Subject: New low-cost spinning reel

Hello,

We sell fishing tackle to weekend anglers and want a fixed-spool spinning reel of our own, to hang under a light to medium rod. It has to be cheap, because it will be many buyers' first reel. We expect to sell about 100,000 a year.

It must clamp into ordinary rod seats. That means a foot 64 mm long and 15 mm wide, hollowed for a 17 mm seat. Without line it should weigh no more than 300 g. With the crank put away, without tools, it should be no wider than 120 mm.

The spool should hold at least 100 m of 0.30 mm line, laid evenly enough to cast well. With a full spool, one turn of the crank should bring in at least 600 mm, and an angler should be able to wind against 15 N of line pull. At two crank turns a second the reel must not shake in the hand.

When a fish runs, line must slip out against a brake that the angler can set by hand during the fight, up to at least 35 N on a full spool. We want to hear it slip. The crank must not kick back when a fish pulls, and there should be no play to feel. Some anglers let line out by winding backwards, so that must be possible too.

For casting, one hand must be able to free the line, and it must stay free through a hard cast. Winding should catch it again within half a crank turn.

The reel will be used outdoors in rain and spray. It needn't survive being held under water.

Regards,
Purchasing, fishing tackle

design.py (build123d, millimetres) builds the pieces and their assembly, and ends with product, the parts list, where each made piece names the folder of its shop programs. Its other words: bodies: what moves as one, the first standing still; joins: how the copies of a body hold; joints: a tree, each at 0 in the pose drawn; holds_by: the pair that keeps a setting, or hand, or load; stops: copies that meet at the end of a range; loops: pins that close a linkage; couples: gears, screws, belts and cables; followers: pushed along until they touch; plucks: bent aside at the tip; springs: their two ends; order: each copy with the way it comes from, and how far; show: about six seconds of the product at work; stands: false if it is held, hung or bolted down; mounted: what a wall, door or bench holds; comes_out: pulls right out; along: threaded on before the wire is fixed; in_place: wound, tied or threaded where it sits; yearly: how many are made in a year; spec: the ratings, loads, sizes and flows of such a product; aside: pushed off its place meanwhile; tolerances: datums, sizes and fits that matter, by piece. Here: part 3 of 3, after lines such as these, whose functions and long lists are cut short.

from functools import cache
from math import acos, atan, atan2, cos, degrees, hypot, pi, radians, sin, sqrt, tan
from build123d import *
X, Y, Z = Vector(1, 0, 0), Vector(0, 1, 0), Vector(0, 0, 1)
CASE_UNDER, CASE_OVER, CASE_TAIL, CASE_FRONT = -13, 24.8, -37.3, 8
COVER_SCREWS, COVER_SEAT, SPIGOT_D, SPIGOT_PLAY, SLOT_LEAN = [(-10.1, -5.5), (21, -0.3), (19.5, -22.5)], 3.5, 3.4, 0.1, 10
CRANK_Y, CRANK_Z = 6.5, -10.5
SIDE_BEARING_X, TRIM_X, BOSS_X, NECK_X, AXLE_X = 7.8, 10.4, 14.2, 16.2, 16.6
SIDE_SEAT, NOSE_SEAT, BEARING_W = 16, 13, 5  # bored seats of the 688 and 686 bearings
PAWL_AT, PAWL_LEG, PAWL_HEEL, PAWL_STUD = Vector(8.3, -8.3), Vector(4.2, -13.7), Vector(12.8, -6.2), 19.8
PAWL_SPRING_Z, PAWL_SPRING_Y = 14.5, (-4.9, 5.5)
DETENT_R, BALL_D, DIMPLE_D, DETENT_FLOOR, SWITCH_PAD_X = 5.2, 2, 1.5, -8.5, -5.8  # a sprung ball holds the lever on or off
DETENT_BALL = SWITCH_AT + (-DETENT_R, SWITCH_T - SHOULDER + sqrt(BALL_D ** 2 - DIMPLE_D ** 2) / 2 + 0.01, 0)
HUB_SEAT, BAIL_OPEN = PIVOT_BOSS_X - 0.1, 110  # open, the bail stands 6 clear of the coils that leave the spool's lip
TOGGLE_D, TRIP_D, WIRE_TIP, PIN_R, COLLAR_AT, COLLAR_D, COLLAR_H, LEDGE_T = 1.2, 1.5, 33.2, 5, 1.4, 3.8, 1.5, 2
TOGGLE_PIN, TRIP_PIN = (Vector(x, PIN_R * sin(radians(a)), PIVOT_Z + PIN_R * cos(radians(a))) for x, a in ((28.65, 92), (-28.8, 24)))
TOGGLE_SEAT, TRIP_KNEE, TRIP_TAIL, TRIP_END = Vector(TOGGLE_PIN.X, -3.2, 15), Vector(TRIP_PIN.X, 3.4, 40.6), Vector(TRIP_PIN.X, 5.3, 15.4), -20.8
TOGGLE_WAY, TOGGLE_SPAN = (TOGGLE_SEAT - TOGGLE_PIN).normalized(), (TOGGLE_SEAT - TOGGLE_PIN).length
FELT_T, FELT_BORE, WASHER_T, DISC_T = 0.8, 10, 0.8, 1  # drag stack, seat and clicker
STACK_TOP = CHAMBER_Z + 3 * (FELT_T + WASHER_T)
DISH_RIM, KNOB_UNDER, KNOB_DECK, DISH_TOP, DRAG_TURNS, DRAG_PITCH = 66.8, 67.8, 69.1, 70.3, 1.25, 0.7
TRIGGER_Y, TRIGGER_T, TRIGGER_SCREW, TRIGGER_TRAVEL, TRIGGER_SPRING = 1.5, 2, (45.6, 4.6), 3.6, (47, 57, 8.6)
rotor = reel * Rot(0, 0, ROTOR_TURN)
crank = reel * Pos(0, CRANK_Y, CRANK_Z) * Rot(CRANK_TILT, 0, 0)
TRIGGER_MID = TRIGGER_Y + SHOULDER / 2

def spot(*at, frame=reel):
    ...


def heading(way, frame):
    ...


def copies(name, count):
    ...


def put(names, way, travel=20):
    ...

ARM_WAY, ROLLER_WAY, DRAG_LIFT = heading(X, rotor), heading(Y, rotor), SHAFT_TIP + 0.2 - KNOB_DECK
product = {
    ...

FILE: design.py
    "springs": [
        {"copy": "Drag spring-1", "from": ["disc", spot(0, 0, STACK_TOP + DISC_T)], "to": ["drag", spot(0, 0, KNOB_UNDER)]},
        {"copy": "Detent spring-1", "from": ["detent", spot(*DETENT_BALL + Y * BALL_D / 2)], "to": ["frame", spot(DETENT_BALL.X, DETENT_FLOOR, DETENT_BALL.Z)]},
        {"copy": "Toggle spring-1", "from": ["rotor", spot(*TOGGLE_SEAT, frame=rotor)], "to": ["toggle", spot(*TOGGLE_PIN + TOGGLE_WAY * (COLLAR_AT + COLLAR_H), frame=rotor)]},
        {"copy": "Pawl spring-1", "from": ["pawl", spot(PAWL_HEEL.X, PAWL_SPRING_Y[0], PAWL_SPRING_Z)], "to": ["frame", spot(PAWL_HEEL.X, PAWL_SPRING_Y[1], PAWL_SPRING_Z)]},
        {"copy": "Trigger spring-1", "from": ["trigger", spot(TRIGGER_SPRING[0], TRIGGER_MID + 0.2, TRIGGER_SPRING[2], frame=crank)],
         "to": ["fold", spot(TRIGGER_SPRING[1], TRIGGER_MID + 0.2, TRIGGER_SPRING[2], frame=crank)]},
    ],
    "order": [
        {"put": ["Housing-1"]},
        put("Side bearing outer ring-1, Side bearing inner ring-1", X, 45),
        put("Shim-1", X, 45),
        put("Oscillation gear-1", X, 35),
        put("Gear screw-1", X, 35),
        put("Slider-1", X, 35),
        put("Pinion-1", Z, 30),
        put("Pinion bearing outer ring-1, Pinion bearing inner ring-1", Z, 30),

        put("Pinion bearing outer ring-2, Pinion bearing inner ring-2", Z, 30),
        put("Face gear-1", X, 45),
        put("Guide rod-1", Z, 65),
        put("Pawl spring-1", Z),
        put("Bearing retainer-1", Z),
        put(copies("Retainer screw", 3), Z),
        {"group": "clutch", "steps": [{"put": ["Ratchet-1"]}, put("Clutch cup-1, Clutch sleeve-1", -Z)]},
        put("@clutch", Z),
        put("Pawl-1", Z, 25),
        put("Pawl washer-1", Z),
        put("Pawl screw-1", Z),
        put("Main shaft-1", Z, 65),
        put(["Slider screw, thread lock-1"], X, 25),
        put("Shim-2", X),
        put("Side bearing outer ring-2, Side bearing inner ring-2", X),
        put("Side cover-1", X, 30),
        put(copies("Cover screw", 3), X, 30),
        put("Rear guard-1", -Z, 25),
        put("Guard screw-1", -Z),
        put("Trim ring-1", -X),
        put("Trim ring-2", X),
        *[put(name, -Y) for name in ("Detent spring-1", "Detent ball-1", "Wave washer-1")],
        {"put": ["Switch lever-1"], "path": [[1, 0, -7], [0, -20, 0]], "aside": {"Detent ball-1": [0, 0.4, 0]}},
        put("Shoulder screw-1", -Y),
        {"group": "toggle", "steps": [{"put": ["Toggle rod-1"]}, *[put(name, heading(TOGGLE_WAY, rotor), 25) for name in ("Toggle collar-1", "Toggle spring-1")]]},
        {"group": "bail", "steps": [{"put": ["Bail-1"]}, *[put(name, ROLLER_WAY) for name in ("Cone-1", "Roller collar-1", "Line roller-1", "Roller collar-2")]]},
        {"group": "rotor", "steps": [
            {"put": ["Rotor-1"]}, *[put(name, ARM_WAY) for name in ("@toggle", "Bail arm-1", "Pivot screw-1", "Roller side cover-1", "Arm cover screw-1")],
            *[put(name, -ARM_WAY) for name in ("Trip lever-1", "Balance weight-1", "Bail holder-1", "Pivot screw-2", "Holder side cover-1", "Arm cover screw-2")],
            put("@bail", -ROLLER_WAY, 30), put(["Roller screw, thread lock-1"], ROLLER_WAY)]},
        put("Rotor washer-1", Z, 55),
        put("@rotor", Z, 75),
        put("Rotor nut-1", Z, 55),
        put("Lock screw-1", Z, 55),
        {"put": ["Cross pin-1"], "path": [[8, 0, 0], [0, 0, 40]]},
        *[put(name, Z, 40) for name in ("Pin washer-1", "Spool seat-1", "Spool shim-1")],
        {"group": "spool", "steps": [
            {"put": ["Spool-1"]}, put("Clicker-1", -Z, 25), put(["Clicker screw, thread lock-1"], -Z, 25),
            *[put(name, Z) for name in ("Felt washer-1", "Keyed washer-1", "Felt washer-2", "Eared washer-1", "Felt washer-3", "Keyed washer-2")],
            {"put": ["Drag clip-1"], "in_place": "opened"}]},  # the clip is pinched shut to go in
        put("@spool", Z, 55),
        {"group": "drag knob", "steps": [{"put": ["Drag knob-1"]}, put("Drag nut-1", Z), put("Knob trim-1", Z), *[put(name, -Z) for name in ("Drag spring-1", "Thrust disc-1", "Knob ring-1")]]},
        put("@drag knob", Z, 25),
        {"group": "trigger", "steps": [{"put": ["Trigger-1"]}, put("Trigger spring-1", X)]},
        {"group": "arm", "steps": [
            {"put": ["Crank arm-1"]}, put("Knob spindle-1", X), put("Knob sleeve-1", X, 30), put("Knob clip-1", -Z), put("Crank knob-1", X),
            put("@trigger", heading(Y, crank)), put("Shoulder screw-2", heading(Y, crank))]},
        {"group": "crank", "steps": [{"put": ["Crank shaft-1"]}, put("Hinge fork-1", X), put("@arm", X), put("Hinge pin-1", heading(Y, crank))]},
        put("@crank", X, 45),
        {"group": "cap", "steps": [{"put": ["Crank cap-1"]}, put("Cap insert-1", X)]},
        put("@cap", -X),
    ],
    "show": [
        {"move": {"bail": BAIL_OPEN}, "seconds": 0.8},
        {"move": {"crank": 6, "grip": -6}, "seconds": 0.3, "steady": True},  # the trip lever meets its ramp
        {"move": {"crank": 14, "grip": -14, "bail": 76}, "seconds": 0.4, "steady": True},
        {"move": {"crank": 17, "grip": -17, "bail": 0}, "seconds": 0.1, "steady": True},
        {"move": {"crank": 720, "grip": -720}, "seconds": 3.6, "steady": True},
        {"move": {"spool": -180}, "seconds": 0.8},  # a fish takes line against the drag
    ],
    "spec": {
        "grams": 260,
        "use": "outdoor, wet",
        "work": [{"drive": "crank", "by": "hand", "out": "rotor", "travel": 5 * 360, "newtons": 300}],  # winding in against 15 N of line
        # 40 N of line pull, which turns a corner on the roller, and a hand's full force on the knob
        "loads": [{"on": "Line roller-1", "newtons": 57, "way": [-0.65, 0.3, 0.7]}, {"on": "Spool-1", "newtons": 40, "way": Y},
                  *[{"on": "Crank knob-1", "newtons": 50, "way": way} for way in (Y, Z)]],
    },
    "tolerances": {name: {  # each crank seat is bored from the joint face and the two spigots
        "datums": [[0, CASE_UNDER + 0.7, CRANK_Z], *[Vector(0.5, y, z) + Z.rotate(Axis.X, SLOT_LEAN) * d / 2 for y, z in COVER_SCREWS[:2]]],
        "features": [{"at": [side * (SIDE_BEARING_X + 2), CRANK_Y + SIDE_SEAT / 2, CRANK_Z], "size": "H7", "position": 0.04}],
    } for name, side, d in (("Housing", -1, SPIGOT_D), ("Side cover", 1, SPIGOT_D + SPIGOT_PLAY))},
    "stands": False,
    "mounted": ["Housing-1"],
}
